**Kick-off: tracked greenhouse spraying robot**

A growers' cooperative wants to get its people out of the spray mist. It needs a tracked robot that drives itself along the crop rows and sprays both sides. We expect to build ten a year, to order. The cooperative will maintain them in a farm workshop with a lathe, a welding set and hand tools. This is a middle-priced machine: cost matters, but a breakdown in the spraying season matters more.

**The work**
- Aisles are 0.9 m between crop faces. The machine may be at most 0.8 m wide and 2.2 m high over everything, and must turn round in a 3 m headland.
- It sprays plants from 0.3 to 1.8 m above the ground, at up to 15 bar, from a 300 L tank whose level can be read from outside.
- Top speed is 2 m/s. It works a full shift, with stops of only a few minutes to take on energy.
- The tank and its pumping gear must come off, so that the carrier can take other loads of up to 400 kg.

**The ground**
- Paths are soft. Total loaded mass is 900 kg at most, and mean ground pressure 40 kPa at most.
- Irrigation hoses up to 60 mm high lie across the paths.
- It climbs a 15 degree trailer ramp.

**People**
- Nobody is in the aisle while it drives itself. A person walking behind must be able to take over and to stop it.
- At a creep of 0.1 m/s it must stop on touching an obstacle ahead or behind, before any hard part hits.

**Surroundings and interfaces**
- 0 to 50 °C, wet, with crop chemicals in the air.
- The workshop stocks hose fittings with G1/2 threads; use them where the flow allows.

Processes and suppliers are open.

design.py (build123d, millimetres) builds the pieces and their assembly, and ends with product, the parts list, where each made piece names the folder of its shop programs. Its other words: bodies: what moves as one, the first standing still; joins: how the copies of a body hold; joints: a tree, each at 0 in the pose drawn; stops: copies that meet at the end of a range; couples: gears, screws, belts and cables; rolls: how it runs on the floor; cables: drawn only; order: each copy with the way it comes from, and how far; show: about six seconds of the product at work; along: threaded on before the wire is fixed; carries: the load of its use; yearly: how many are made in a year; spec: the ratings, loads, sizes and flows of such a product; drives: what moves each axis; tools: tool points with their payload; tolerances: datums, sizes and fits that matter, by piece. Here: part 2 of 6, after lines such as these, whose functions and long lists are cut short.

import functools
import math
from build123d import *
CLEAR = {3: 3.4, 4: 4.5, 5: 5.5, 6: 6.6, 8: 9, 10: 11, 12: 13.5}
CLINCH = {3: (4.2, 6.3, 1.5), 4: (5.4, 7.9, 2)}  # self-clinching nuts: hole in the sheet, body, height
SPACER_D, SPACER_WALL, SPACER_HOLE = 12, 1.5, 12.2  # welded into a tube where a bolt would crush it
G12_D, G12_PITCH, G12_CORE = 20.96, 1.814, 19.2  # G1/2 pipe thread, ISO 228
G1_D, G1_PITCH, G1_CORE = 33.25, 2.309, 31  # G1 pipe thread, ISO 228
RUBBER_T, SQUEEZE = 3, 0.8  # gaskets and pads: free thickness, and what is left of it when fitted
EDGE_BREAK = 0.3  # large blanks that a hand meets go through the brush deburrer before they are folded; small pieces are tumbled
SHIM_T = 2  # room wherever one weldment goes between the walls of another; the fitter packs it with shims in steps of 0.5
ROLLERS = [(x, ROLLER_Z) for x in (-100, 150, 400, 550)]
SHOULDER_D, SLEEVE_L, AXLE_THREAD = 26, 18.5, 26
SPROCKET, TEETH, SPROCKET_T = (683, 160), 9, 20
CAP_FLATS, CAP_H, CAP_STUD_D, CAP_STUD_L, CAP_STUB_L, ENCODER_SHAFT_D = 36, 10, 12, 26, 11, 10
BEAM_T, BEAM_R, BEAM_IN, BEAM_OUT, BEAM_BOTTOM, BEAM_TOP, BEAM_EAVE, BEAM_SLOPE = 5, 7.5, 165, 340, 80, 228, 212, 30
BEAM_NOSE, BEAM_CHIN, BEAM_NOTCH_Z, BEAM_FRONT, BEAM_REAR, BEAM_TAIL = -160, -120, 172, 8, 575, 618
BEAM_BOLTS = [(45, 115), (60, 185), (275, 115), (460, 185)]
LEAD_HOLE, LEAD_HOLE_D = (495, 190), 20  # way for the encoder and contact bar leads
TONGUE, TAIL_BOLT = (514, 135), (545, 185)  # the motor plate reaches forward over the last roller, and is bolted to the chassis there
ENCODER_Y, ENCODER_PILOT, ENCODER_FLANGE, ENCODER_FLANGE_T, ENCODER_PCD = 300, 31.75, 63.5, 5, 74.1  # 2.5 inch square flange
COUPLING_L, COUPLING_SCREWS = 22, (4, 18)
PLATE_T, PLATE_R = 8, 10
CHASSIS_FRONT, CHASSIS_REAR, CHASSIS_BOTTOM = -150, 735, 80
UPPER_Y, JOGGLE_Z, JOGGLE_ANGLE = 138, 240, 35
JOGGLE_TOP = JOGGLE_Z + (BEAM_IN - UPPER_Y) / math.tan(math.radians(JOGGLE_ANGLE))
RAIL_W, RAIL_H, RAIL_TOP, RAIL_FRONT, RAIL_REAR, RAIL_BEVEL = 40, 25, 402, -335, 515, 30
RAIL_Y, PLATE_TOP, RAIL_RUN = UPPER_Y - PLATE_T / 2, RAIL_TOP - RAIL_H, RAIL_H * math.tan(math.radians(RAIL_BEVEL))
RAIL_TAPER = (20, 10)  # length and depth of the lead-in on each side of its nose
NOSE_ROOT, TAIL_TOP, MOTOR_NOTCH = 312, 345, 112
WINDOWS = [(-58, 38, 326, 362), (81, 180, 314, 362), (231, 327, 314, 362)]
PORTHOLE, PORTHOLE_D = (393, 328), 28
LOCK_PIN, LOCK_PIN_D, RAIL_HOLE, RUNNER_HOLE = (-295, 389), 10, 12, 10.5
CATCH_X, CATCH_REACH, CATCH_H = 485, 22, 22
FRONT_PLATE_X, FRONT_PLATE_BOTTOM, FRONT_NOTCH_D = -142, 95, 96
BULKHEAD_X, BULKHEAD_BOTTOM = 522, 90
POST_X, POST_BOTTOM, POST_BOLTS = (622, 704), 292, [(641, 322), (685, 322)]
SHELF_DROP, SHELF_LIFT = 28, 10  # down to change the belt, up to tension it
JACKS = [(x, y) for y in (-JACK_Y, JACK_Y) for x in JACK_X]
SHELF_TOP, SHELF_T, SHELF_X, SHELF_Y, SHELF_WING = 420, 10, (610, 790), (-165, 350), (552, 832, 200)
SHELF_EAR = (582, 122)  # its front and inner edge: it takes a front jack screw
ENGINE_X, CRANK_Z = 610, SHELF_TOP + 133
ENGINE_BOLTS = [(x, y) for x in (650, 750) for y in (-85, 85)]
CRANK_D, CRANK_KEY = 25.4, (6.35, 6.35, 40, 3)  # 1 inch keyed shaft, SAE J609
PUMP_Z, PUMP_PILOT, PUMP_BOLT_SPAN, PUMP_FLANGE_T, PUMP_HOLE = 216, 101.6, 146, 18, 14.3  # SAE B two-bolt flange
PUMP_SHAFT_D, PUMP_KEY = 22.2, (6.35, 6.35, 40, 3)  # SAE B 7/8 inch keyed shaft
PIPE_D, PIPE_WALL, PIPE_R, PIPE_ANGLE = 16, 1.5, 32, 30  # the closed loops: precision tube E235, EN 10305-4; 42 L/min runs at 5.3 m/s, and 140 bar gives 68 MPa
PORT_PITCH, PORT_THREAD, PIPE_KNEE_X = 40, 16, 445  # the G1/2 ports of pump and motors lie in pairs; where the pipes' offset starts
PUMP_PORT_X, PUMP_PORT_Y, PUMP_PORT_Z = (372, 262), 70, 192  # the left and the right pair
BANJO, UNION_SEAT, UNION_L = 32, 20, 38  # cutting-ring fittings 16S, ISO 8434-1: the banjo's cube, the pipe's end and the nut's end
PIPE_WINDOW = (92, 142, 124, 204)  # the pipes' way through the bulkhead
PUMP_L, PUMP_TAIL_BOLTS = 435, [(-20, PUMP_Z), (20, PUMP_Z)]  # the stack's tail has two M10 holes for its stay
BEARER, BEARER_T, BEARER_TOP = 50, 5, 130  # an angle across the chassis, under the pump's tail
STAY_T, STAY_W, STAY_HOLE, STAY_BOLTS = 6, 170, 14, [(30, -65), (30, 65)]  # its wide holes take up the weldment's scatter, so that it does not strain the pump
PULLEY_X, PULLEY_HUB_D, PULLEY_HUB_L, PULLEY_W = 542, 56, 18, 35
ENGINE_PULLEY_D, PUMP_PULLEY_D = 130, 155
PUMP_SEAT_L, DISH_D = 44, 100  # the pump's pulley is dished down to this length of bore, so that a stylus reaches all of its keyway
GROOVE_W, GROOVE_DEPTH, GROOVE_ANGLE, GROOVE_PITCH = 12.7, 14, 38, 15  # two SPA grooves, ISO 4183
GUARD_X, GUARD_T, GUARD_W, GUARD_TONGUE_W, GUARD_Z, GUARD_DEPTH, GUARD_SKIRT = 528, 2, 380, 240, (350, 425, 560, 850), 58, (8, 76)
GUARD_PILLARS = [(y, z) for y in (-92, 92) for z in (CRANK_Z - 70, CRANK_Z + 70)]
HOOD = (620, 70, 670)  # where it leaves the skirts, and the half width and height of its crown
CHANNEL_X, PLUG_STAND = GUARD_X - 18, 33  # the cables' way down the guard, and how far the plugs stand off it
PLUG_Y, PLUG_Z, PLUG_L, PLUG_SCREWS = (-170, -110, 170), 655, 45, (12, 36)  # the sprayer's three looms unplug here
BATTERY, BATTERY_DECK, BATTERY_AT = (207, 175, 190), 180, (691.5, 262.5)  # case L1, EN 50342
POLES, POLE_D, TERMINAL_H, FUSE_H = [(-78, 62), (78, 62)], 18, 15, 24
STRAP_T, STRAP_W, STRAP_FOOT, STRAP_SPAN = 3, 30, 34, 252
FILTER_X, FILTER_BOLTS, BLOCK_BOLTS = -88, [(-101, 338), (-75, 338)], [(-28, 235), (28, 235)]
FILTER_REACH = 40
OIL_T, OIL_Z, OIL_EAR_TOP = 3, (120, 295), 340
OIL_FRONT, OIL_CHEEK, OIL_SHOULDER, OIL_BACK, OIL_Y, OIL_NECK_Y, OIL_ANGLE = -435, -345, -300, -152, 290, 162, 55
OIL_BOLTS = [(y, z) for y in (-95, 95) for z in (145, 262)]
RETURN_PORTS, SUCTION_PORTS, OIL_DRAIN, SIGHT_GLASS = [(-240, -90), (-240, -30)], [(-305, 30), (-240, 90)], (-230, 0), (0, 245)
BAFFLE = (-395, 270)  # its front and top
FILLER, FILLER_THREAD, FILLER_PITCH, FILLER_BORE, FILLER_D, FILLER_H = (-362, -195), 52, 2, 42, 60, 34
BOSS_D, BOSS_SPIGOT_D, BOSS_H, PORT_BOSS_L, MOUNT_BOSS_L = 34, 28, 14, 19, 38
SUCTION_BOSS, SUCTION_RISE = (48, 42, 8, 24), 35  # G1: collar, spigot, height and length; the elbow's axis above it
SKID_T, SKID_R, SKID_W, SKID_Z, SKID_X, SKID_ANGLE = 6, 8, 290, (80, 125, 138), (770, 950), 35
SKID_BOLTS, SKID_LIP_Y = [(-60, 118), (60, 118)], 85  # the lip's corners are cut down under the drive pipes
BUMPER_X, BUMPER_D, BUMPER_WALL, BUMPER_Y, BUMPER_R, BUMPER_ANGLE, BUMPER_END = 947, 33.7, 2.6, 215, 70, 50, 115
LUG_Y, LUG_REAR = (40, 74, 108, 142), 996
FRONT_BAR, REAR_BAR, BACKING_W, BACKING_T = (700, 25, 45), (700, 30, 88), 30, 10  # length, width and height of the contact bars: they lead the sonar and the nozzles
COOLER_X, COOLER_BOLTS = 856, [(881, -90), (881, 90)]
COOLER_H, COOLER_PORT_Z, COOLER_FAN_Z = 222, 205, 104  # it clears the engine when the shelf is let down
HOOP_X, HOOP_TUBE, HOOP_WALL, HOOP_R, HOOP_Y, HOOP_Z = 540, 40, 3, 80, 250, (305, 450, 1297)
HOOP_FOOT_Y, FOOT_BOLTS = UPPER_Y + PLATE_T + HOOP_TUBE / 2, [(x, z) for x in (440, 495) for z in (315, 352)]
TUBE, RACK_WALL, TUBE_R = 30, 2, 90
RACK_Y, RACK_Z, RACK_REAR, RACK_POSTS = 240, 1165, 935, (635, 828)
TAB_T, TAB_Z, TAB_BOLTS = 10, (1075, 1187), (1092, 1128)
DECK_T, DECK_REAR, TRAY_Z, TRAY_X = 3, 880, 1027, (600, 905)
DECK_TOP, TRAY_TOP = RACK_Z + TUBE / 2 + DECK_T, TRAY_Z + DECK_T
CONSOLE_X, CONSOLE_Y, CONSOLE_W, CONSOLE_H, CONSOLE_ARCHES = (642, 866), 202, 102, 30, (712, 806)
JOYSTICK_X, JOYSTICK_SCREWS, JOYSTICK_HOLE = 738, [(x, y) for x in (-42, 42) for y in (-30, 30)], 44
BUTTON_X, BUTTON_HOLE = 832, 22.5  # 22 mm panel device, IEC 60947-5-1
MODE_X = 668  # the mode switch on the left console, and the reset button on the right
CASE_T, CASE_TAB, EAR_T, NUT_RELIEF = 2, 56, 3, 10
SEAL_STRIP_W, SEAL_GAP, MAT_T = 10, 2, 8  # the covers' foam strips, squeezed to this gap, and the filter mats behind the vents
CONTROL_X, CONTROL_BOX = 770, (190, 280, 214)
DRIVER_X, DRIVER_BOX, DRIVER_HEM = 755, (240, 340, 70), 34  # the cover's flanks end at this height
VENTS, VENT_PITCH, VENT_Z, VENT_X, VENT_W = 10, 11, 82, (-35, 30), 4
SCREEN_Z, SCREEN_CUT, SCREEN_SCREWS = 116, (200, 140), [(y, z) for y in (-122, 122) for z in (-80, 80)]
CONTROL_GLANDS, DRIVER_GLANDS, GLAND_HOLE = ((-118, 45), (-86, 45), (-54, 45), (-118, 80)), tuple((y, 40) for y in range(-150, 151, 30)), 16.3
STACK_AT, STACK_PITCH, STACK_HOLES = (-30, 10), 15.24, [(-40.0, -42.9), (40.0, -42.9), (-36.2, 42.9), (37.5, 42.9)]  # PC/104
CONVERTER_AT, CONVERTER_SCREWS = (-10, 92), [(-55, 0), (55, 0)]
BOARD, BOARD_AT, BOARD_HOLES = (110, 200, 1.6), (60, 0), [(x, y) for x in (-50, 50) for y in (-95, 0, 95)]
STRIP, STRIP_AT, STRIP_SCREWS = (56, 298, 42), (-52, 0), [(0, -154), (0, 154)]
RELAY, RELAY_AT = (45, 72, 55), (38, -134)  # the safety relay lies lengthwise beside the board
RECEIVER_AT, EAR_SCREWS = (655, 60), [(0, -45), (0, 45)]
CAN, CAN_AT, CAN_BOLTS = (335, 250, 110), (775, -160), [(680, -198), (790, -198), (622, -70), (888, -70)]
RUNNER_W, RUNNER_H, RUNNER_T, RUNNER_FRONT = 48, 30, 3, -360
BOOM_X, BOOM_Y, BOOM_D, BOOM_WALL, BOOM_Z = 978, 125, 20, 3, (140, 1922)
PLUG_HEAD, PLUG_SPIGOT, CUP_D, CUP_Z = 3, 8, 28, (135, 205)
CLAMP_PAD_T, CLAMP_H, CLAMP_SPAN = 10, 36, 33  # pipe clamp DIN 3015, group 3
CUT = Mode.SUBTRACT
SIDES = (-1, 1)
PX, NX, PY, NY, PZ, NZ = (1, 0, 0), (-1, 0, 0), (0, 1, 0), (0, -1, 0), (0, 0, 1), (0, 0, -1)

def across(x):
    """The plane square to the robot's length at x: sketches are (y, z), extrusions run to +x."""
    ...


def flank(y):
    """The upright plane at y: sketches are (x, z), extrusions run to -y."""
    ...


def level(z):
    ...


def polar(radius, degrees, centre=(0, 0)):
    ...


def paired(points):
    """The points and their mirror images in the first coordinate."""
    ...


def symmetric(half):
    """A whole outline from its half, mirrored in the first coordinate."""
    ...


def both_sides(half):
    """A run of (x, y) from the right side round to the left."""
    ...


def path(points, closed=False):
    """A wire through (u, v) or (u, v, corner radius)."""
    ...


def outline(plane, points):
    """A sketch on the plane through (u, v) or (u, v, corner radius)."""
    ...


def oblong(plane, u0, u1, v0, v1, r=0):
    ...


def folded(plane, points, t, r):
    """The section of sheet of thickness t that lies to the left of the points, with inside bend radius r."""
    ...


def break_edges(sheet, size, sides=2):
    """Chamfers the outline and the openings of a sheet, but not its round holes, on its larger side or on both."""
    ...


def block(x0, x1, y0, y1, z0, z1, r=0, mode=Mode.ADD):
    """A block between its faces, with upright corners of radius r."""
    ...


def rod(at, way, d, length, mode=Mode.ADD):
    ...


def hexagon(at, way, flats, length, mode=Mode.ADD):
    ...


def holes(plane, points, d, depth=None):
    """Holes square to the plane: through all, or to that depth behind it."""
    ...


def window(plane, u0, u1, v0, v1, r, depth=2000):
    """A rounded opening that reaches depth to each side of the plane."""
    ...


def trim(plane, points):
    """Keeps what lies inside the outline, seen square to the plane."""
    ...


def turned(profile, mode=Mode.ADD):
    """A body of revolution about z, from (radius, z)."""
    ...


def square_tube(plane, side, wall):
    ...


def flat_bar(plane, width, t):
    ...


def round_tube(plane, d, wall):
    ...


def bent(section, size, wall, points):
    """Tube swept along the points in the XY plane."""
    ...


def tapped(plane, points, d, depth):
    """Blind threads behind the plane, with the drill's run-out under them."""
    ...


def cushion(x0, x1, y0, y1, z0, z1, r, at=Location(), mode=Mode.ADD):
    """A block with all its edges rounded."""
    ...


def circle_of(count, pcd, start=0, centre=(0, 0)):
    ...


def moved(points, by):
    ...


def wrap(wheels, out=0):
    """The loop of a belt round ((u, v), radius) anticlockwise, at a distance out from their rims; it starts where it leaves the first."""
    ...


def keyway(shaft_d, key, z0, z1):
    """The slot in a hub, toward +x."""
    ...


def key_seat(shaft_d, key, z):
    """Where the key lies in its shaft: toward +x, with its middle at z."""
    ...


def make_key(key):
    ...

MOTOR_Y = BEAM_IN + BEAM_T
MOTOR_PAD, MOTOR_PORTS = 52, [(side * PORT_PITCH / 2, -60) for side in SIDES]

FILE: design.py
@functools.cache
def make_encoder():
    half = ENCODER_FLANGE / 2
    with BuildPart() as encoder:
        turned([(0, -7), (ENCODER_PILOT / 2, -7), (ENCODER_PILOT / 2, 0), (29, 0), (29, 12), (30, 12), (30, 48, 5), (0, 48)])
        block(-half, half, -half, half, 0, ENCODER_FLANGE_T, 5)
        rod((25, 0, 28), PX, 20, 20)
        holes(Plane((0, 0, -7), z_dir=NZ), [(0, 0)], ENCODER_SHAFT_D + 0.1, 17)
        holes(Plane.XY, circle_of(4, ENCODER_PCD, 45), CLEAR[4])
    return encoder.part


@functools.cache
def make_encoder_coupling():
    with BuildPart() as coupling:
        turned([(ENCODER_SHAFT_D / 2, 0), (12.5, 0), (12.5, 8), (10, 9), (10, 13), (12.5, 14), (12.5, COUPLING_L), (ENCODER_SHAFT_D / 2, COUPLING_L)])
        for z in COUPLING_SCREWS:
            rod((0, 0, z), PX, 4, 15, CUT)
    return coupling.part


# ---------------------------------------------------------------- Chassis
@functools.cache
def make_side_plate(side, edge=EDGE_BREAK):
    low, high = SPROCKET[1] - MOTOR_NOTCH / 2, SPROCKET[1] + MOTOR_NOTCH / 2
    with BuildPart() as plate:
        extrude(folded(across(RAIL_FRONT), [(BEAM_IN, CHASSIS_BOTTOM), (BEAM_IN, JOGGLE_Z), (UPPER_Y, JOGGLE_TOP), (UPPER_Y, PLATE_TOP)], PLATE_T, PLATE_R), CHASSIS_REAR - RAIL_FRONT)
        trim(Plane.XZ, [(CHASSIS_FRONT, CHASSIS_BOTTOM, 18), (CHASSIS_REAR, CHASSIS_BOTTOM, 8), (CHASSIS_REAR, low, 8), (BEAM_TAIL, low, 15), (BEAM_TAIL, high, 15), (CHASSIS_REAR, high, 8),
                        (CHASSIS_REAR, TAIL_TOP, 8), (BEAM_REAR, TAIL_TOP, 8), (BEAM_REAR, PLATE_TOP, 8), (RAIL_FRONT + 12, PLATE_TOP), (RAIL_FRONT + 12, PLATE_TOP - 20, 4), (CHASSIS_FRONT, NOSE_ROOT, 8)])
        for x0, x1, z0, z1 in WINDOWS:
            window(Plane.XZ, x0, x1, z0, z1, (z1 - z0) / 2 - 2)
        holes(Plane.XZ, [PORTHOLE], PORTHOLE_D)
        holes(Plane.XZ, [LEAD_HOLE], LEAD_HOLE_D)
        holes(Plane.XZ, [*ROLLERS, *BEAM_BOLTS, TAIL_BOLT, *FOOT_BOLTS, *POST_BOLTS], CLEAR[12])
        holes(Plane.XZ, FILTER_BOLTS, CLEAR[8])
        break_edges(plate, edge)
        if side < 0:
            mirror(about=Plane.XZ, mode=Mode.REPLACE)
    return plate.part


def cross_outline(bottom, top):
    """What lies between the two side plates."""
    drop = PLATE_T * math.tan(math.radians(JOGGLE_ANGLE / 2))
    return symmetric([(BEAM_IN - PLATE_T, bottom), (BEAM_IN - PLATE_T, JOGGLE_Z - drop, PLATE_R + 4), (UPPER_Y - PLATE_T, JOGGLE_TOP - drop, PLATE_R), (UPPER_Y - PLATE_T, top)])


def make_front_plate(edge=EDGE_BREAK):
    with BuildPart() as plate:
        extrude(outline(Plane.YZ, cross_outline(FRONT_PLATE_BOTTOM, NOSE_ROOT)), PLATE_T)
        holes(Plane.YZ, [(0, FRONT_PLATE_BOTTOM)], FRONT_NOTCH_D)
        holes(Plane.YZ, OIL_BOLTS, CLEAR[12])
        holes(Plane.YZ, BLOCK_BOLTS, CLEAR[8])
        break_edges(plate, edge)
    return plate.part


def make_pump_bulkhead(edge=EDGE_BREAK):
    with BuildPart() as plate:
        extrude(outline(Plane.YZ, cross_outline(BULKHEAD_BOTTOM, TAIL_TOP)), PLATE_T)
        holes(Plane.YZ, [(0, PUMP_Z)], PUMP_PILOT + 0.4)
        holes(Plane.YZ, paired([(PUMP_BOLT_SPAN / 2, PUMP_Z)]) + SKID_BOLTS, CLEAR[12])
        for side in SIDES:
            window(Plane.YZ, side * PIPE_WINDOW[0], side * PIPE_WINDOW[1], *PIPE_WINDOW[2:], 12)
            extrude(outline(Plane.YZ, [(side * 15, 330, 6), (side * 118, 330, 6), (side * 118, 262, 6)]), PLATE_T, mode=CUT)
        break_edges(plate, edge)
    return plate.part


@functools.cache
def make_rail():
    with BuildPart() as rail:
        extrude(outline(Plane.XZ, [(RAIL_FRONT, 0), (RAIL_REAR, 0), (RAIL_REAR, RAIL_H), (RAIL_FRONT + RAIL_RUN, RAIL_H)]), RAIL_W / 2, both=True)
        trim(Plane.XY, both_sides([(RAIL_REAR, RAIL_W / 2), (RAIL_FRONT + RAIL_TAPER[0], RAIL_W / 2), (RAIL_FRONT, RAIL_W / 2 - RAIL_TAPER[1])]))
        holes(Plane.XZ, [(LOCK_PIN[0], LOCK_PIN[1] - PLATE_TOP)], RAIL_HOLE)
    return rail.part


@functools.cache
def make_catch():
    """The runner of an implement slides under its finger."""
    gap, back = RUNNER_T + 0.6, RAIL_REAR - CATCH_X
    with BuildPart() as catch:
        extrude(outline(Plane.XZ, [(0, 0), (back, 0), (back, CATCH_H, 12), (-CATCH_REACH, CATCH_H, 4), (-CATCH_REACH, gap + 4), (8 - CATCH_REACH, gap), (0, gap)]), PLATE_T / 2, both=True)
    return catch.part


@functools.cache
def make_shelf_post():
    """It slides in its slots while the four jack screws, whose heads stand on the side plates, tension the pump belt."""
    with BuildPart() as post:
        with BuildSketch(Plane.XZ):
            add(outline(Plane.XY, [(POST_X[0], POST_BOTTOM, 8), (POST_X[1], POST_BOTTOM, 8), (POST_X[1], SHELF_TOP - SHELF_T), (POST_X[0], SHELF_TOP - SHELF_T)]))
            with Locations(*moved(POST_BOLTS, (0, (SHELF_DROP - SHELF_LIFT) / 2))):
                SlotCenterToCenter(SHELF_DROP + SHELF_LIFT, CLEAR[12], rotation=90, mode=CUT)
        extrude(amount=PLATE_T / 2, both=True)
    return post.part


@functools.cache
def make_post_shim():
    """Slides over a post's two bolts from the rear, and is drawn out by its tail."""
    (_, z), (last, _) = POST_BOLTS
    with BuildPart() as shim:
        extrude(oblong(Plane.XZ, POST_X[0], POST_X[1] + 12, z - 20, z + 20, 4), SHIM_T / 2, both=True)
        window(Plane.XZ, POST_X[0] - 20, last + 7, z - 7, z + 7, 6)
    return shim.part


STRAP_BOLTS = [(BATTERY_AT[0] + side * STRAP_SPAN / 2, BATTERY_AT[1]) for side in SIDES]


def make_engine_shelf(edge=EDGE_BREAK):
    (x0, x1), (y0, y1), (wing0, wing1, root), (tip, gap) = SHELF_X, SHELF_Y, SHELF_WING, SHELF_EAR
    with BuildPart() as shelf:
        extrude(outline(level(-SHELF_T), [(tip, y0, 8), (x1, y0, 8), (x1, root, 10), (wing1, root, 8), (wing1, y1, 8), (wing0, y1, 8), (wing0, root, 8),
                                          (tip, root, 10), (tip, gap, 5), (x0, gap, 5), (x0, -gap, 5), (tip, -gap, 5)]), SHELF_T)
        holes(Plane.XY, ENGINE_BOLTS, CLEAR[10])
        holes(Plane.XY, STRAP_BOLTS, 8)
        holes(Plane.XY, JACKS, 10)
        break_edges(shelf, edge)
    return shelf.part


# ---------------------------------------------------------------- Engine and pump drive
def cylinder_place(side):
    """One bank of the V: z runs out along the bore."""
    return Rot(-45 * side, 0, 0)


def make_engine():
    """V-twin; the origin is the middle of the output face, and the flywheel lies toward +x."""
    with BuildPart() as engine:
        extrude(outline(Plane.YZ, symmetric([(112, -133), (112, -112, 8), (132, -80, 25), (132, 60, 30), (70, 122, 20)])), 190)
        for side in SIDES:
            bank = cylinder_place(side)
            cushion(38, 168, -58, 58, 80, 215, 18, bank)
            for z in range(140, 205, 12):
                extrude(oblong(Plane(bank).offset(z), 22, 184, -74, 74, 22), 4)
            cushion(26, 180, -74, 74, 205, 246, 12, bank)
            cushion(36, 170, -58, 58, 225, 272, 22, bank)
            cushion(56, 150, -34, 34, 250, 284, 14, bank)
            rod((bank * Pos(103, 0, 280)).position, (0, side, 1), 18, 10)
        cushion(60, 150, -45, 45, 110, 222, 10)
        rod((40, 128, -50), PX, 70, 145)
        rod((0, 0, 0), NX, 70, 6)
        holes(Plane((-6, 0, 0), z_dir=NX), [(0, 0)], 35.2, 60)
        holes(Plane((0, 0, -CRANK_Z), x_dir=NY, z_dir=NX), GUARD_PILLARS, 8, 18)
        for x, y in ENGINE_BOLTS:
            rod((x - ENGINE_X, y, -133), PZ, 10, 25, CUT)
    return engine.part


def make_fan_cover():
    with BuildPart() as cover:
        extrude(outline(across(190), symmetric([(85, -158, 80), (168, -70, 70), (178, -12, 30), (226, 20, 40), (226, 185, 45), (165, 238, 40), (95, 205, 40)])), 78)
        fillet(cover.edges().group_by(Axis.X)[-1], 26)
        rod((268, 0, 0), PX, 236, 6)
    return cover.part


def make_fan_screen():
    with BuildPart() as screen:
        turned([(0, 0), (112, 0), (104, 16, 10), (0, 16)])
        with Locations(*[Rot(0, 0, a) * Pos(68, 0, 16) for a in range(0, 360, 15)]):
            Box(52, 6, 12, mode=CUT)
    return screen.part


def make_air_cleaner():
    with BuildPart() as cleaner:
        block(25, 185, -88, 88, 222, 250, 20)
        cushion(10, 215, -118, 118, 246, 320, 20)
    return cleaner.part


def make_muffler():
    """The drum lies across on the left, on its header from the left cylinder head."""
    with BuildPart() as muffler:
        add(Pos(165, -185, -100) * Rot(90, 0, 0) * Solid.revolve(outline(Plane.XZ, [(0, 0), (72, 0, 16), (72, 70), (75, 70), (75, 76), (72, 76), (72, 145, 16), (0, 145)]), 360, Axis.Z))
        run = Plane.XZ.offset(205) * path([(103, 75), (40, 10, 30), (40, -70, 30), (110, -90)])
        sweep(Plane(origin=run @ 0, z_dir=run % 0) * Face(Wire.make_circle(16)), run)
        extrude(oblong(Plane(cylinder_place(-1) * Pos(0, -74, 0) * Rot(90, 0, 0)), 68, 138, 196, 232, 10), 24)
        rod((190, -328, -78), NY, 34, 18)
        rod((190, -346, -78), PY, 28, 40, CUT)
    return muffler.part


def make_engine_filter():
    with BuildPart() as canister:
        turned([(0, 0), (34, 0), (34, 48, 10), (0, 48)])
    return canister.part


def keyed_shaft(d, key, start, journal, root, end):
    """A shaft along z with a thicker journal from root to start, and a key seat under the pulley."""
    turned([(0, root), (journal / 2, root), (journal / 2, start), (d / 2 - 0.01, start), (d / 2 - 0.01, end), (0, end)])
    add(key_seat(d, key, (start + end) / 2) * make_key(key), mode=CUT)


PULLEY_L = PULLEY_HUB_L + PULLEY_W


def make_crankshaft():
    """Origin at the pulley's rear face; z runs forward."""
    with BuildPart() as shaft:
        keyed_shaft(CRANK_D, CRANK_KEY, 0, 35, PULLEY_X + PULLEY_L - ENGINE_X - 53.9, PULLEY_L)
    return shaft.part


def make_pump_shaft():
    """Origin at the pulley's front face; z runs rearward."""
    with BuildPart() as shaft:
        keyed_shaft(PUMP_SHAFT_D, PUMP_KEY, 0, 30, BULKHEAD_X - PULLEY_X - 39.9, PUMP_SEAT_L)
    return shaft.part


GROOVE_Z = [PULLEY_HUB_L + PULLEY_W / 2 + side * GROOVE_PITCH / 2 for side in SIDES]


def groove_half(depth):
    return GROOVE_W / 2 - depth * math.tan(math.radians(GROOVE_ANGLE / 2))


def pulley_hub(d):
    return [(PULLEY_HUB_D / 2 - 1, 0), (PULLEY_HUB_D / 2, 1), (PULLEY_HUB_D / 2, PULLEY_HUB_L - 2), (PULLEY_HUB_D / 2 + 2, PULLEY_HUB_L), (d / 2 - 1, PULLEY_HUB_L), (d / 2, PULLEY_HUB_L + 1)]


def pulley_mouth(bore, seat):
    """From the rim's face into the bore, which is seat long: the dish, if there is one, and the lead-in."""
    dish = [(DISH_D / 2, PULLEY_L), (DISH_D / 2 - (PULLEY_L - seat), seat)] if seat < PULLEY_L else []
    return [*dish, (bore / 2 + 1, seat), (bore / 2, seat - 1)]


def make_pulley(d, bore, key, seat):
    r = d / 2
    with BuildPart() as pulley:
        turned([(bore / 2 + 1, 0), *pulley_hub(d), (r, PULLEY_L - 1), (r - 1, PULLEY_L), *pulley_mouth(bore, seat), (bore / 2, 1)])
        for z in GROOVE_Z:
            turned([(r, z - groove_half(0)), (r, z + groove_half(0)), (r - GROOVE_DEPTH, z + groove_half(GROOVE_DEPTH)), (r - GROOVE_DEPTH, z - groove_half(GROOVE_DEPTH))], CUT)
        keyway(bore, key, 0, PULLEY_L)
        rod((0, 0, PULLEY_HUB_L / 2), PX, 8, PULLEY_HUB_D, CUT)
    return pulley.part


def make_pump_belt():
    loop = wrap([((0, CRANK_Z), ENGINE_PULLEY_D / 2), ((0, PUMP_Z), PUMP_PULLEY_D / 2)])
    ribs = [(z + side * groove_half(depth), -depth) for z in GROOVE_Z for side, depth in ((-1, 0), (-1, 10), (1, 10), (1, 0))]
    section = [(ribs[0][0], 3), *ribs[:3], (ribs[3][0], 0.5), (ribs[4][0], 0.5), *ribs[5:], (ribs[7][0], 3)]
    with BuildPart() as belt:
        sweep(Plane.YZ * outline(Plane(origin=loop @ 0, x_dir=PZ, z_dir=loop % 0), section), Plane.YZ * loop)
    return belt.part


def make_belt_guard(edge=EDGE_BREAK):
    """Covers the engine pulley and keeps the cylinders' heat off the spray tank; its two skirts close the belt in, down to the side plates."""
    (hem, low, knee, top), (near, far), half, relief = GUARD_Z, GUARD_SKIRT, GUARD_TONGUE_W / 2, 2 * GUARD_T
    with BuildPart() as guard:
        extrude(folded(level(knee), [(GUARD_DEPTH, GUARD_W / 2), (0, GUARD_W / 2), (0, -GUARD_W / 2), (GUARD_DEPTH, -GUARD_W / 2)], GUARD_T, GUARD_T), top - knee)
        extrude(folded(level(low), [(far, half), (0, half), (0, -half), (far, -half)], GUARD_T, GUARD_T), knee - relief - low)
        block(0, GUARD_T, relief + 2 - half, half - relief - 2, knee - relief, knee)
        for side in SIDES:
            extrude(outline(flank(side * (half - GUARD_T / 2)), [(near, low), (near, hem, 6), (far, hem, 6), (far, low)]), GUARD_T / 2, both=True)
        holes(Plane.YZ, GUARD_PILLARS, CLEAR[8])
        holes(Plane.YZ, [(y, PLUG_Z + z) for y in PLUG_Y for z in PLUG_SCREWS], CLEAR[4])
        break_edges(guard, edge)
    return guard.part


def make_belt_hood(edge=EDGE_BREAK):
    """Arches over the engine pulley from skirt to skirt, between the guard and the crankcase."""
    (shoulder, crown, top), half, foot = HOOD, GUARD_TONGUE_W / 2, GUARD_Z[2] - 2 * GUARD_T
    with BuildPart() as hood:
        extrude(folded(across(GUARD_T), symmetric([(half, foot), (half, shoulder), (crown, top)]), GUARD_T, GUARD_T), GUARD_SKIRT[1] - GUARD_T)
        break_edges(hood, edge)
    return hood.part


@functools.cache
def make_loom_socket():
    """Its foot lies on the belt guard, and its mouth looks down."""
    with BuildPart() as socket:
        turned([(7, 0), (10, 0), (10, 32), (7, PLUG_L), (0, PLUG_L), (0, 10), (7, 10)])
        block(8, PLUG_STAND, -6, 6, 6, 42)
        holes(across(PLUG_STAND), [(0, z) for z in PLUG_SCREWS], 4, 10)
    return socket.part


@functools.cache
def make_loom_plug():
    with BuildPart() as plug:
        turned([(0, 10), (7, 10), (7, 0), (11, 0, 1), (11, -14, 1), (9, -14), (9, -32), (7, -PLUG_L), (0, -PLUG_L)])
    return plug.part


PILLAR_L = ENGINE_X - GUARD_X - GUARD_T


@functools.cache
def make_guard_pillar():
    with BuildPart() as pillar:
        hexagon((0, 0, 0), PZ, 13, PILLAR_L)
        rod((0, 0, 0), NZ, 8, 14)
        holes(level(PILLAR_L), [(0, 0)], 8, 22)
    return pillar.part


PUMP_SECTIONS = (-105, -265)
PUMP_PORTS = [(side, x, PUMP_PORT_Z + step * PORT_PITCH / 2) for side, x in zip(SIDES, PUMP_PORT_X) for step in SIDES]
PUMP_INLETS, OIL_Z_RUN = [(-392, 0), (-319, 46)], FILTER_BOLTS[0][1]  # flange elbows of the gear pump and the charge pump, and the height of their hoses


def make_pump_stack():
    """Two swash-plate sections with their solenoids, and a gear pump; the flange's face is x = 0."""
    with BuildPart() as pump:
        extrude(outline(across(-PUMP_FLANGE_T), symmetric([(35, -62, 40), (90, -16, 16), (90, 16, 16), (35, 62, 40)])), PUMP_FLANGE_T)
        rod((0, 0, 0), PX, PUMP_PILOT, 9.5)
        rod((0, 0, 0), NX, 100, 354)
        for x in PUMP_SECTIONS:
            cushion(x - 72, x + 68, -64, 64, -74, 68, 16)
            cushion(x - 35, x + 35, -30, 30, 60, 118, 6)
            rod((x, -92, 94), PY, 38, 184)
            for side in SIDES:
                block(x - 12, x + 12, side * 50, side * 80, 105, 130, 3)
        for side, x, z in PUMP_PORTS:
            face = (x - BULKHEAD_X, side * PUMP_PORT_Y, z - PUMP_Z)
            rod(face, (0, -side, 0), 34, 12)
            rod(face, (0, -side, 0), G12_D, PORT_THREAD, CUT)
        cushion(-PUMP_L, -345, -44, 44, -52, 52, 14)
        for y, z in PUMP_TAIL_BOLTS:
            rod((-PUMP_L, y, z - PUMP_Z), PX, 10, 22, CUT)
        hexagon((-392, -40, 0), NY, 27, 16)
        for (x, y), d in zip(PUMP_INLETS, (36, 30)):
            cushion(x - d / 2, x + d / 2, y - d / 2, y + d / 2, 40, OIL_Z_RUN - PUMP_Z + d / 2, 8)
        holes(across(9.5), [(0, 0)], 30.2, 49.5)
        holes(Plane.YZ, paired([(PUMP_BOLT_SPAN / 2, 0)]), PUMP_HOLE, PUMP_FLANGE_T)
    return pump.part


PUMP_TAIL = BULKHEAD_X - PUMP_L
BEARER_L = 2 * (BEAM_IN - PLATE_T)


def make_pump_bearer():
    """Its heel is the origin; one leg lies flat toward the rear, the other hangs down."""
    with BuildPart() as bearer:
        extrude(outline(Plane.XZ, [(0, 0), (BEARER, 0), (BEARER, -BEARER_T), (BEARER_T, -BEARER_T), (BEARER_T, -BEARER), (0, -BEARER)]), BEARER_L / 2, both=True)
        holes(Plane.XY, STAY_BOLTS, CLEAR[10])
    return bearer.part


def make_pump_stay():
    """Stands on the bearer and carries the pump's tail, x = 0, which lifts the stack's nodding mode from 50 Hz to over 150."""
    top = PUMP_Z - BEARER_TOP + 20
    with BuildPart() as stay:
        extrude(folded(flank(STAY_W / 2), [(-STAY_T, top), (-STAY_T, 0), (BEARER, 0)], STAY_T, STAY_T), STAY_W)
        trim(Plane.YZ, symmetric([(STAY_W / 2, 0), (STAY_W / 2, 40, 10), (40, top, 10)]))
        holes(Plane.XY, STAY_BOLTS, STAY_HOLE)
        holes(Plane.YZ, moved(PUMP_TAIL_BOLTS, (0, -BEARER_TOP)), STAY_HOLE)
    return stay.part


PIPE_STEP = (MOTOR_Y + MOTOR_PORTS[0][1] - PUMP_PORT_Y - BANJO / 2, SPROCKET[1] - PUMP_PORT_Z)  # outward and down (so the second is negative), from a banjo to its motor's union


def pipe_path(port_x):
    offset = math.hypot(*PIPE_STEP)
    return [(port_x + UNION_SEAT, 0), (PIPE_KNEE_X, 0, PIPE_R), (PIPE_KNEE_X + offset / math.tan(math.radians(PIPE_ANGLE)), offset, PIPE_R), (SPROCKET[0] - MOTOR_PAD - UNION_SEAT, offset)]


@functools.cache
def make_drive_pipe(port_x):
    """Lies in XY, as it is bent; its offset and the swivel of its banjo take up the scatter between pump and motor."""
    with BuildPart() as tube:
        bent(round_tube, PIPE_D, PIPE_WALL, pipe_path(port_x))
    return tube.part


def union_nut(way):
    """The neck and nut of a cutting-ring fitting, and the pipe's socket in them."""
    out = Vector(way)
    rod((0, 0, 0), way, 24, UNION_SEAT)
    hexagon(tuple(out * UNION_SEAT), way, 30, UNION_L - UNION_SEAT)
    rod(tuple(out * UNION_SEAT), way, PIPE_D, UNION_L, CUT)


@functools.cache
def make_pipe_union():
    with BuildPart() as union:
        pipe_stub()
        union_nut(PZ)
        holes(Plane.XY, [(0, 0)], PIPE_D - 2 * PIPE_WALL)
    return union.part


@functools.cache
def make_banjo():
    """The origin is its middle; the bolt runs along y, and the pipe leaves toward +x."""
    half = BANJO / 2
    with BuildPart() as banjo:
        extrude(oblong(Plane.XZ, -half, half, -half, half, 8), half, both=True)
        union_nut(PX)
        holes(Plane.XZ, [(0, 0)], G12_D + 0.2)
        rod((0, -9, 0), PY, 28, 18, CUT)
        rod((0, 0, 0), PX, PIPE_D - 2 * PIPE_WALL, UNION_L, CUT)
    return banjo.part


BANJO_THREAD = 12


@functools.cache
def make_banjo_bolt():
    with BuildPart() as bolt:
        hexagon((0, 0, 0), PZ, 27, 7)
        rod((0, 0, 0), NZ, G12_D, BANJO + BANJO_THREAD)
        rod((0, 0, -8), NZ, PIPE_D - 2 * PIPE_WALL, BANJO + BANJO_THREAD, CUT)
        holes(Plane.YZ, [(0, -BANJO / 2)], 11)
    return bolt.part


@functools.cache
def make_oil_filter():
    """Spin-on filter; its head lies against the side plate."""
    with BuildPart() as unit:
        turned([(0, 190), (36, 190, 12), (36, 306), (38, 306), (38, 316), (0, 316)])
        block(-30, 30, -34, FILTER_REACH, 316, 360, 8)
        for side in SIDES:
            hexagon((side * 30, 0, FILTER_BOLTS[0][1]), (side, 0, 0), 32, 12)
        holes(Plane((0, FILTER_REACH, 0), x_dir=NX, z_dir=PY), moved(FILTER_BOLTS, (-FILTER_X, 0)), 8, 16)
    return unit.part


def make_valve_block():
    """Switching and relief valve of the implement circuit."""
    with BuildPart() as valve:
        block(0, 60, -45, 45, 195, 275, 3)
        rod((30, 0, 275), PZ, 36, 30)
        hexagon((30, 0, 195), NZ, 24, 35)
        for y in (-25, 25):
            for z in (215, 255):
                hexagon((60, y, z), PX, 24, 12)
        holes(Plane((0, 0, 0), x_dir=NY, z_dir=NX), BLOCK_BOLTS, 8, 16)
    return valve.part


def make_oil_cooler():
    with BuildPart() as cooler:
        block(6, 44, -140, 140, 0, COOLER_H)
        with Locations(*[(44, 0, z) for z in range(25, COOLER_H - 20, 10)]):
            Box(8, 250, 5, mode=CUT)
        for side in SIDES:
            cushion(0, 50, side * 143 - 17, side * 143 + 17, 0, COOLER_H, 5)
            hexagon((6, side * 90, COOLER_PORT_Z), NX, 27, 26)
        rod((6, 0, COOLER_FAN_Z), NX, 200, 34)
        rod((-28, 0, COOLER_FAN_Z), NX, 90, 22)
        with Locations(*[Pos(-28, 0, COOLER_FAN_Z) * Rot(a, 0, 0) * Pos(0, 72, 0) for a in range(0, 360, 20)]):
            Box(20, 44, 9, mode=CUT)
        for x, y in COOLER_BOLTS:
            rod((x - COOLER_X, y, 0), PZ, 8, 18, CUT)
    return cooler.part


def make_battery():
    a, b, h = BATTERY[0] / 2, BATTERY[1] / 2, BATTERY[2]
    with BuildPart() as battery:
        block(-a, a, -b, b, 0, BATTERY_DECK, 6)
        for side in SIDES:
            block(-55, 55, side * (STRAP_W / 2 + 0.3), side * 60, BATTERY_DECK, h - 2, 4)
        for at in POLES:
            rod((*at, BATTERY_DECK), PZ, POLE_D, 18)
    return battery.part


def make_battery_terminal(lug_h):
    """A pole clamp in its boot; the lug of the plus clamp holds the main fuse."""
    with BuildPart() as terminal:
        rod((0, 0, 0), PZ, 30, TERMINAL_H)
        block(-11, 11, -44, -11, 0, lug_h, 3)
        holes(Plane.XY, [(0, 0)], POLE_D)
    return terminal.part


STRAP_R, STRAP_HALF = 1.5 * STRAP_T, BATTERY[0] / 2 + STRAP_T / 2 + 0.5
STRAP_PATH = symmetric([(BATTERY[0] / 2 + STRAP_FOOT, STRAP_T / 2), (STRAP_HALF, STRAP_T / 2, STRAP_R), (STRAP_HALF, BATTERY_DECK + SQUEEZE * RUBBER_T + STRAP_T / 2, STRAP_R)])


def make_battery_pad():
    with BuildPart() as pad:
        block(-80, 80, 1 - STRAP_W / 2, STRAP_W / 2 - 1, 0, RUBBER_T)
    return pad.part


def make_battery_strap():
    """Lies in XY, as it is bent."""
    with BuildPart() as strap:
        bent(flat_bar, STRAP_W, STRAP_T, STRAP_PATH)
        holes(Plane.XZ, paired([(STRAP_SPAN / 2, 0)]), CLEAR[8])
    return strap.part

# ---------------------------------------------------------------- Oil tank
OIL_NOSE_Y = OIL_Y - (OIL_CHEEK - OIL_FRONT) * math.tan(math.radians(OIL_ANGLE))
SPIGOT_HOLE = BOSS_SPIGOT_D + 0.4


def make_oil_tank_front(edge=EDGE_BREAK):
    """Its inner edges stay square for the welds."""
    with BuildPart() as wall:
        extrude(folded(level(OIL_Z[0]), both_sides([(OIL_SHOULDER - OIL_T, OIL_Y), (OIL_CHEEK, OIL_Y), (OIL_FRONT, OIL_NOSE_Y)]), OIL_T, OIL_T), OIL_Z[1] - OIL_Z[0])
        holes(across(OIL_FRONT + OIL_T), [SIGHT_GLASS], SPIGOT_HOLE, OIL_T)
        break_edges(wall, edge, sides=1)
    return wall.part


def make_oil_tank_back(edge=EDGE_BREAK):
    """Its neck reaches back between the tracks; the two ears shield the hose ends."""
    with BuildPart() as wall:
        extrude(folded(level(OIL_Z[0]), both_sides([(OIL_SHOULDER, OIL_Y), (OIL_SHOULDER, OIL_NECK_Y), (OIL_BACK, OIL_NECK_Y)])[::-1], OIL_T, OIL_T), OIL_EAR_TOP - OIL_Z[0])
        trim(Plane.YZ, symmetric([(OIL_Y, OIL_Z[0]), (OIL_Y, OIL_Z[1]), (OIL_NECK_Y + 70, OIL_Z[1]), (OIL_NECK_Y + 35, OIL_EAR_TOP, 10)]))
        extrude(outline(Plane.XZ, [(OIL_BACK - 14, OIL_Z[1]), (0, OIL_Z[1]), (0, OIL_EAR_TOP + 1), (OIL_BACK - 14, OIL_EAR_TOP + 1)]), OIL_Y, both=True, mode=CUT)
        holes(Plane.YZ, OIL_BOLTS, SPIGOT_HOLE)
        break_edges(wall, edge)
    return wall.part


def oil_tank_plan():
    inset = lambda angle: OIL_T * math.tan(math.radians(angle / 2))
    return both_sides([(OIL_BACK - OIL_T, OIL_NECK_Y - OIL_T, 4), (OIL_SHOULDER - OIL_T, OIL_NECK_Y - OIL_T, 5), (OIL_SHOULDER - OIL_T, OIL_Y - OIL_T),
                       (OIL_CHEEK + inset(OIL_ANGLE), OIL_Y - OIL_T, 4), (OIL_FRONT + OIL_T, OIL_NOSE_Y - inset(90 - OIL_ANGLE), 4)])


def make_oil_tank_top():
    with BuildPart() as top:
        extrude(outline(Plane.XY, oil_tank_plan()), OIL_T)
        holes(Plane.XY, RETURN_PORTS, SPIGOT_HOLE)
        holes(Plane.XY, SUCTION_PORTS, SUCTION_BOSS[1] + 0.4)
        holes(Plane.XY, [FILLER], FILLER_BORE)
    return top.part


def make_oil_tank_floor():
    with BuildPart() as floor:
        extrude(outline(Plane.XY, oil_tank_plan()), OIL_T)
        holes(Plane.XY, [OIL_DRAIN], SPIGOT_HOLE)
    return floor.part


def make_oil_baffle():
    """Parts the returns on the left from the suction ports on the right; the notch lets both sides drain."""
    floor, (front, top) = OIL_Z[0] + OIL_T, BAFFLE
    with BuildPart() as baffle:
        extrude(outline(Plane.XZ, [(front, floor), (OIL_BACK - OIL_T, floor), (OIL_BACK - OIL_T, top), (front, top, 20)]), OIL_T / 2, both=True)
        holes(Plane.XZ, [(OIL_DRAIN[0], floor)], 50)
    return baffle.part


def boss_profile(d, spigot_d, height, length):
    return [(spigot_d / 2 - 0.5, height - length), (spigot_d / 2, height - length + 0.5), (spigot_d / 2, 0), (d / 2, 0), (d / 2, height)]


PORT_BOSS = (BOSS_D, BOSS_SPIGOT_D, BOSS_H, PORT_BOSS_L)


@functools.cache
def make_port_boss(sizes, thread_d):
    height, length = sizes[2:]
    with BuildPart() as boss:
        turned([(thread_d / 2, height - length), *boss_profile(*sizes), (thread_d / 2, height)])
    return boss.part


MOUNT_BOSS_H = FRONT_PLATE_X - OIL_BACK


@functools.cache
def make_mount_boss():
    with BuildPart() as boss:
        turned([(0, MOUNT_BOSS_H - MOUNT_BOSS_L), *boss_profile(BOSS_D, BOSS_SPIGOT_D, MOUNT_BOSS_H, MOUNT_BOSS_L), (0, MOUNT_BOSS_H)])
        tapped(level(MOUNT_BOSS_H), [(0, 0)], 12, AXLE_THREAD)
    return boss.part


FILLER_SHOULDER, FILLER_RELIEF = 14, 4


def make_filler_neck():
    r, root = FILLER_THREAD / 2, FILLER_SHOULDER + FILLER_RELIEF
    with BuildPart() as neck:
        turned([(FILLER_BORE / 2, 0), (FILLER_D / 2, 0), (FILLER_D / 2, FILLER_SHOULDER), (r - 1.5, FILLER_SHOULDER), (r - 1.5, root), (r, root), (r, FILLER_H - 1.5), (r - 1.5, FILLER_H), (FILLER_BORE / 2, FILLER_H)])
    return neck.part


def make_filler_cap():
    with BuildPart() as cap:
        turned([(FILLER_THREAD / 2, -16), (40, -16), (40, 34, 16), (0, 34), (0, 0), (FILLER_THREAD / 2, 0)])
        with Locations(*[Pos(*p, 0) for p in circle_of(12, 88)]):
            Cylinder(6, 40, mode=CUT)
    return cap.part


def pipe_stub(length=13):
    """The G1/2 male end and hexagon of a fitting, which bears on z = 0."""
    rod((0, 0, 0), NZ, G12_D, length)
    hexagon((0, 0, 0), PZ, 27, 8)


@functools.cache
def make_oil_elbow():
    with BuildPart() as elbow:
        pipe_stub()
        cushion(-12, 12, -12, 12, 6, 41, 5)
        rod((0, 0, 29), PX, 22, 45)
        rod((0, 0, 29), NZ, 12, 50, CUT)
        rod((0, 0, 29), PX, 11, 50, CUT)
    return elbow.part


@functools.cache
def make_suction_elbow():
    with BuildPart() as elbow:
        rod((0, 0, 0), NZ, G1_D, 16)
        hexagon((0, 0, 0), PZ, 41, 10)
        cushion(-18, 18, -18, 18, 8, SUCTION_RISE + 18, 8)
        rod((0, 0, SUCTION_RISE), PX, 34, 48)
        rod((0, 0, SUCTION_RISE + 8), NZ, 25, 70, CUT)
        rod((0, 0, SUCTION_RISE), PX, 25, 50, CUT)
    return elbow.part


@functools.cache
def make_plug():
    with BuildPart() as plug:
        pipe_stub()
    return plug.part


def make_sight_glass():
    with BuildPart() as glass:
        pipe_stub()
        holes(level(8), [(0, 0)], 18, 2)
    return glass.part


# ---------------------------------------------------------------- Rear guard
SKID_FRONT = BULKHEAD_X + PLATE_T


def skid_top(x):
    """Height of the skid's ramp at x."""
    return SKID_Z[0] + (x - SKID_X[0]) * math.tan(math.radians(SKID_ANGLE)) + SKID_T / math.cos(math.radians(SKID_ANGLE))


def make_skid_plate(edge=EDGE_BREAK):
    low, high, lip = SKID_Z
    crest = SKID_X[0] + (high - low) / math.tan(math.radians(SKID_ANGLE))
    with BuildPart() as skid:
        extrude(folded(flank(SKID_W / 2), [(SKID_FRONT, lip), (SKID_FRONT, low), (SKID_X[0], low), (crest, high), (SKID_X[1], high)], SKID_T, SKID_R), SKID_W)
        for side in SIDES:
            window(across(SKID_FRONT), side * SKID_LIP_Y, side * SKID_W, PIPE_WINDOW[2], 2 * lip, 8, 2 * SKID_T)
        holes(across(SKID_FRONT + SKID_T), SKID_BOLTS, CLEAR[12], SKID_T)
        holes(Plane.XY, COOLER_BOLTS, CLEAR[8])
        break_edges(skid, edge)
    return skid.part


@functools.cache
def make_guard_cheek():
    low, high, rear = POST_BOLTS[0][1] - 20, POST_BOLTS[0][1] + 20, COOLER_X - 6
    with BuildPart() as cheek:
        extrude(outline(Plane.XZ, [(POST_X[0], low, 8), (765, low, 25), (782, skid_top(782)), (824, skid_top(824)), (rear, 175, 30), (rear, 290, 30), (802, high, 30), (POST_X[0], high, 8)]), SKID_T / 2, both=True)
        holes(Plane.XZ, POST_BOLTS, CLEAR[12])
    return cheek.part


BUMPER_PATH = both_sides([polar(BUMPER_END, 90 + BUMPER_ANGLE, (0, BUMPER_Y)), (0, BUMPER_Y, BUMPER_R)])


def make_bumper_tube():
    with BuildPart() as tube:
        bent(round_tube, BUMPER_D, BUMPER_WALL, BUMPER_PATH)
    return tube.part


@functools.cache
def make_round_cap():
    bore = BUMPER_D / 2 - BUMPER_WALL + 0.03
    with BuildPart() as cap:
        turned([(0, 4), (BUMPER_D / 2, 4, 3), (BUMPER_D / 2, 0), (bore, 0), (bore, -12), (bore - 1, -14), (bore - 3, -14), (bore - 3, 0), (0, 0)])
    return cap.part


@functools.cache
def make_hitch_lug():
    rear = LUG_REAR - BUMPER_X
    with BuildPart() as lug:
        extrude(outline(Plane.XZ, [(5, -22, 2), (rear, -22, 10), (rear, 22, 10), (5, 22, 2)]), SKID_T / 2, both=True)
        holes(Plane.XZ, [(0, 0)], BUMPER_D)
        holes(Plane.XZ, [(rear - 17, 0)], 13)
    return lug.part


@functools.cache
def make_bar_backing():
    with BuildPart() as backing:
        block(-REAR_BAR[0] / 2, REAR_BAR[0] / 2, -BACKING_W / 2, BACKING_W / 2, 0, BACKING_T, 2)
    return backing.part


CUP_BORE, CUP_FLOOR, CUP_DRAIN = BOOM_D + 0.5, BOOM_Z[0] - CUP_Z[0], 17  # the boom's drain plug comes out through the floor


@functools.cache
def make_boom_cup():
    top = CUP_Z[1] - CUP_Z[0]
    with BuildPart() as cup:
        turned([(CUP_DRAIN / 2, 0), (CUP_D / 2, 0), (CUP_D / 2, top), (CUP_BORE / 2, top), (CUP_BORE / 2, CUP_FLOOR), (CUP_DRAIN / 2, CUP_FLOOR)])
    return cup.part


# ---------------------------------------------------------------- Hoop and control rack
HOOP_KNEE = HOOP_Z[1] + (HOOP_Y - HOOP_FOOT_Y) / math.tan(math.radians(JOGGLE_ANGLE))
HOOP_PATH = symmetric([(HOOP_FOOT_Y, HOOP_Z[0]), (HOOP_FOOT_Y, HOOP_Z[1], HOOP_R), (HOOP_Y, HOOP_KNEE, HOOP_R), (HOOP_Y, HOOP_Z[2], HOOP_R)])
HOOP_TOP, HOOP_BOLTS = HOOP_Z[2] + HOOP_TUBE / 2, paired([(HOOP_Y, z) for z in TAB_BOLTS])
RACK_FRONT = HOOP_X + HOOP_TUBE / 2 + TAB_T
RACK_PATH = both_sides([(RACK_FRONT, RACK_Y), (RACK_REAR, RACK_Y, TUBE_R)])


def make_hoop():
    """Lies in XY, as it is bent."""
    with BuildPart() as hoop:
        bent(square_tube, HOOP_TUBE, HOOP_WALL, HOOP_PATH)
        holes(Plane.XY, HOOP_BOLTS, SPACER_HOLE)
        for _, y in EAR_SCREWS:
            rod((y, HOOP_TOP, 0), NY, CLEAR[4], HOOP_TUBE, CUT)
    return hoop.part


@functools.cache
def make_hoop_foot():
    front, rear = FOOT_BOLTS[0][0] - 22, HOOP_X + HOOP_TUBE / 2 + 8
    with BuildPart() as foot:
        extrude(oblong(Plane.XZ, front, rear, 296, 372, 10), PLATE_T / 2, both=True)
        holes(Plane.XZ, FOOT_BOLTS, CLEAR[12])
    return foot.part


def make_rack_bow():
    with BuildPart() as bow:
        bent(square_tube, TUBE, RACK_WALL, RACK_PATH)
    return bow.part


@functools.cache
def make_tube(length, wall):
    with BuildPart() as tube:
        extrude(square_tube(Plane.XY, TUBE, wall), length)
    return tube.part


RACK_POST_L, RACK_BAR_L = RACK_Z - TUBE / 2 - TRAY_TOP, 2 * RACK_Y - TUBE


@functools.cache
def make_rack_tab():
    with BuildPart() as tab:
        extrude(oblong(Plane.YZ, -28, 28, *TAB_Z, 5), TAB_T)
        holes(Plane.YZ, [(0, z) for z in TAB_BOLTS], CLEAR[8])
    return tab.part


NUT_HOLE = CLINCH[4][0]


def floor_screws(size):
    return [(sx * (size[0] / 2 - 22), sy * (size[1] / 2 - 22)) for sx in SIDES for sy in SIDES]


COVER_SCREWS = paired([(50, CASE_TAB - 11)])  # (x, z) in each side of a case
RELAY_SCREWS = moved([(y, x) for x, y in EAR_SCREWS], RELAY_AT)


def make_deck(edge=EDGE_BREAK):
    with BuildPart() as deck:
        block(RACK_POSTS[0] - TUBE / 2, DECK_REAR, -RACK_Y - TUBE / 2 + 1, RACK_Y + TUBE / 2 - 1, -DECK_T, 0, 8)
        holes(Plane.XY, moved(floor_screws(CONTROL_BOX), (CONTROL_X, 0)) + moved(EAR_SCREWS, RECEIVER_AT), NUT_HOLE)
        holes(Plane.XY, moved(moved(CONVERTER_SCREWS, CONVERTER_AT) + moved(STACK_HOLES, STACK_AT), (CONTROL_X, 0)), NUT_RELIEF)
        holes(Plane.XY, [(x, side * CONSOLE_Y) for x in (MODE_X, JOYSTICK_X, BUTTON_X) for side in SIDES], JOYSTICK_HOLE)
        break_edges(deck, edge)
    return deck.part


def make_tray(edge=EDGE_BREAK):
    with BuildPart() as tray:
        block(*TRAY_X, -RACK_Y - TUBE / 2 - 5, RACK_Y + TUBE / 2 + 5, 0, DECK_T, 8)
        holes(Plane.XY, moved(floor_screws(DRIVER_BOX), (DRIVER_X, 0)), CLEAR[4])
        holes(Plane.XY, moved(moved(STRIP_SCREWS, STRIP_AT) + RELAY_SCREWS, (DRIVER_X, 0)), NUT_RELIEF)
        holes(Plane.XY, CAN_BOLTS, CLEAR[6])
        holes(Plane.XY, [(x, side * RACK_Y) for x in RACK_POSTS for side in SIDES], 10)
        break_edges(tray, edge)
    return tray.part


@functools.cache
def make_console():
    half = CONSOLE_W / 2
    with BuildPart() as console:
        extrude(folded(across(CONSOLE_X[0]), [(half, 0), (half, CONSOLE_H), (-half, CONSOLE_H), (-half, 0)], CASE_T, CASE_T), CONSOLE_X[1] - CONSOLE_X[0])
        for x in CONSOLE_ARCHES:
            window(Plane.XZ, x - 18, x + 18, -20, 18, 12)
        holes(Plane.XY, [(JOYSTICK_X, 0)], JOYSTICK_HOLE)
        holes(Plane.XY, moved(JOYSTICK_SCREWS, (JOYSTICK_X, 0)), NUT_HOLE)
        holes(Plane.XY, [(MODE_X, 0), (BUTTON_X, 0)], BUTTON_HOLE)
    return console.part


@functools.cache
def make_clamp_pad():
    with BuildPart() as pad:
        block(-15, 15, -28, 28, 0, CLAMP_PAD_T, 3)
        holes(Plane.XY, [(0, side * CLAMP_SPAN / 2) for side in SIDES], 6)
    return pad.part


def case_base(size, floor_hole):
    """Floor and low sides of a case; its two end panels are welded to them all round."""
    a, b = size[0] / 2 - CASE_T, size[1] / 2 - CASE_T
    extrude(folded(across(-a), [(-b, CASE_TAB), (-b, 0), (b, 0), (b, CASE_TAB)], CASE_T, CASE_T), 2 * a)
    holes(Plane.XY, floor_screws(size), floor_hole)
    holes(Plane.XZ, COVER_SCREWS, NUT_HOLE)


def case_panel(size):
    """An end wall, behind x = 0; above the sides it stands back by the room of the cover's seal."""
    b, top = size[1] / 2 - CASE_T, size[2] - CASE_T - SEAL_GAP
    extrude(outline(across(-CASE_T), symmetric([(b, 0, 2 * CASE_T), (b, CASE_TAB), (b - SEAL_GAP, CASE_TAB), (b - SEAL_GAP, top, 2)])), CASE_T)


def case_cover(size, hem):
    b, top = size[1] / 2, size[2]
    extrude(folded(across(-size[0] / 2), [(b, hem), (b, top), (-b, top), (-b, hem)], CASE_T, CASE_T), size[0])
    holes(Plane.XZ, COVER_SCREWS, CLEAR[4])


@functools.cache
def make_case_seal(size):
    """Stuck inside each end of a cover, from side to side; the panel's edge sinks into it."""
    b, top = size[1] / 2 - CASE_T, size[2] - CASE_T
    with BuildPart() as seal:
        extrude(folded(across(-SEAL_STRIP_W / 2), [(b, CASE_TAB), (b, top), (-b, top), (-b, CASE_TAB)], RUBBER_T, 0.5), SEAL_STRIP_W)
    return seal.part


@functools.cache
def make_case_front(size, glands):
    with BuildPart() as panel:
        case_panel(size)
        holes(Plane.YZ, glands, GLAND_HOLE)
    return panel.part


def make_control_box(edge=EDGE_BREAK):
    with BuildPart() as box:
        case_base(CONTROL_BOX, CLEAR[4])
        holes(Plane.XY, moved(STACK_HOLES, STACK_AT), CLINCH[3][0])
        holes(Plane.XY, moved(CONVERTER_SCREWS, CONVERTER_AT), NUT_HOLE)
        break_edges(box, edge)
    return box.part


def make_screen_panel():
    with BuildPart() as panel:
        case_panel(CONTROL_BOX)
        window(Plane.YZ, -SCREEN_CUT[0] / 2, SCREEN_CUT[0] / 2, SCREEN_Z - SCREEN_CUT[1] / 2, SCREEN_Z + SCREEN_CUT[1] / 2, 3)
        holes(Plane.YZ, moved(SCREEN_SCREWS, (0, SCREEN_Z)), NUT_HOLE)
    return panel.part


def make_control_cover(edge=EDGE_BREAK):
    with BuildPart() as cover:
        case_cover(CONTROL_BOX, 1)
        with BuildSketch(Plane.XZ):
            with Locations(*[(sum(VENT_X) / 2, VENT_Z + k * VENT_PITCH) for k in range(VENTS)]):
                SlotOverall(VENT_X[1] - VENT_X[0], VENT_W)
        extrude(amount=CONTROL_BOX[1], both=True, mode=CUT)
        break_edges(cover, edge)
    return cover.part


@functools.cache
def make_vent_mat():
    with BuildPart() as mat:
        block(-10, (VENTS - 1) * VENT_PITCH + 10, (VENT_X[0] - VENT_X[1]) / 2 - 10, (VENT_X[1] - VENT_X[0]) / 2 + 10, 0, MAT_T, 4)
    return mat.part


STANDOFF_D, STANDOFF_H = 4.2, 8


def make_driver_box(edge=EDGE_BREAK):
    with BuildPart() as box:
        case_base(DRIVER_BOX, NUT_HOLE)
        holes(Plane.XY, moved(STRIP_SCREWS, STRIP_AT) + RELAY_SCREWS, NUT_HOLE)
        holes(Plane.XY, moved(BOARD_HOLES, BOARD_AT), STANDOFF_D)
        break_edges(box, edge)
    return box.part


def make_driver_back():
    with BuildPart() as panel:
        case_panel(DRIVER_BOX)
    return panel.part


def make_driver_cover(edge=EDGE_BREAK):
    """With its four screws out, it lifts clear of the box and comes out forward, tipped nose up, under the rack bar and over the tank's shoulder."""
    with BuildPart() as cover:
        case_cover(DRIVER_BOX, DRIVER_HEM)
        break_edges(cover, edge)
    return cover.part
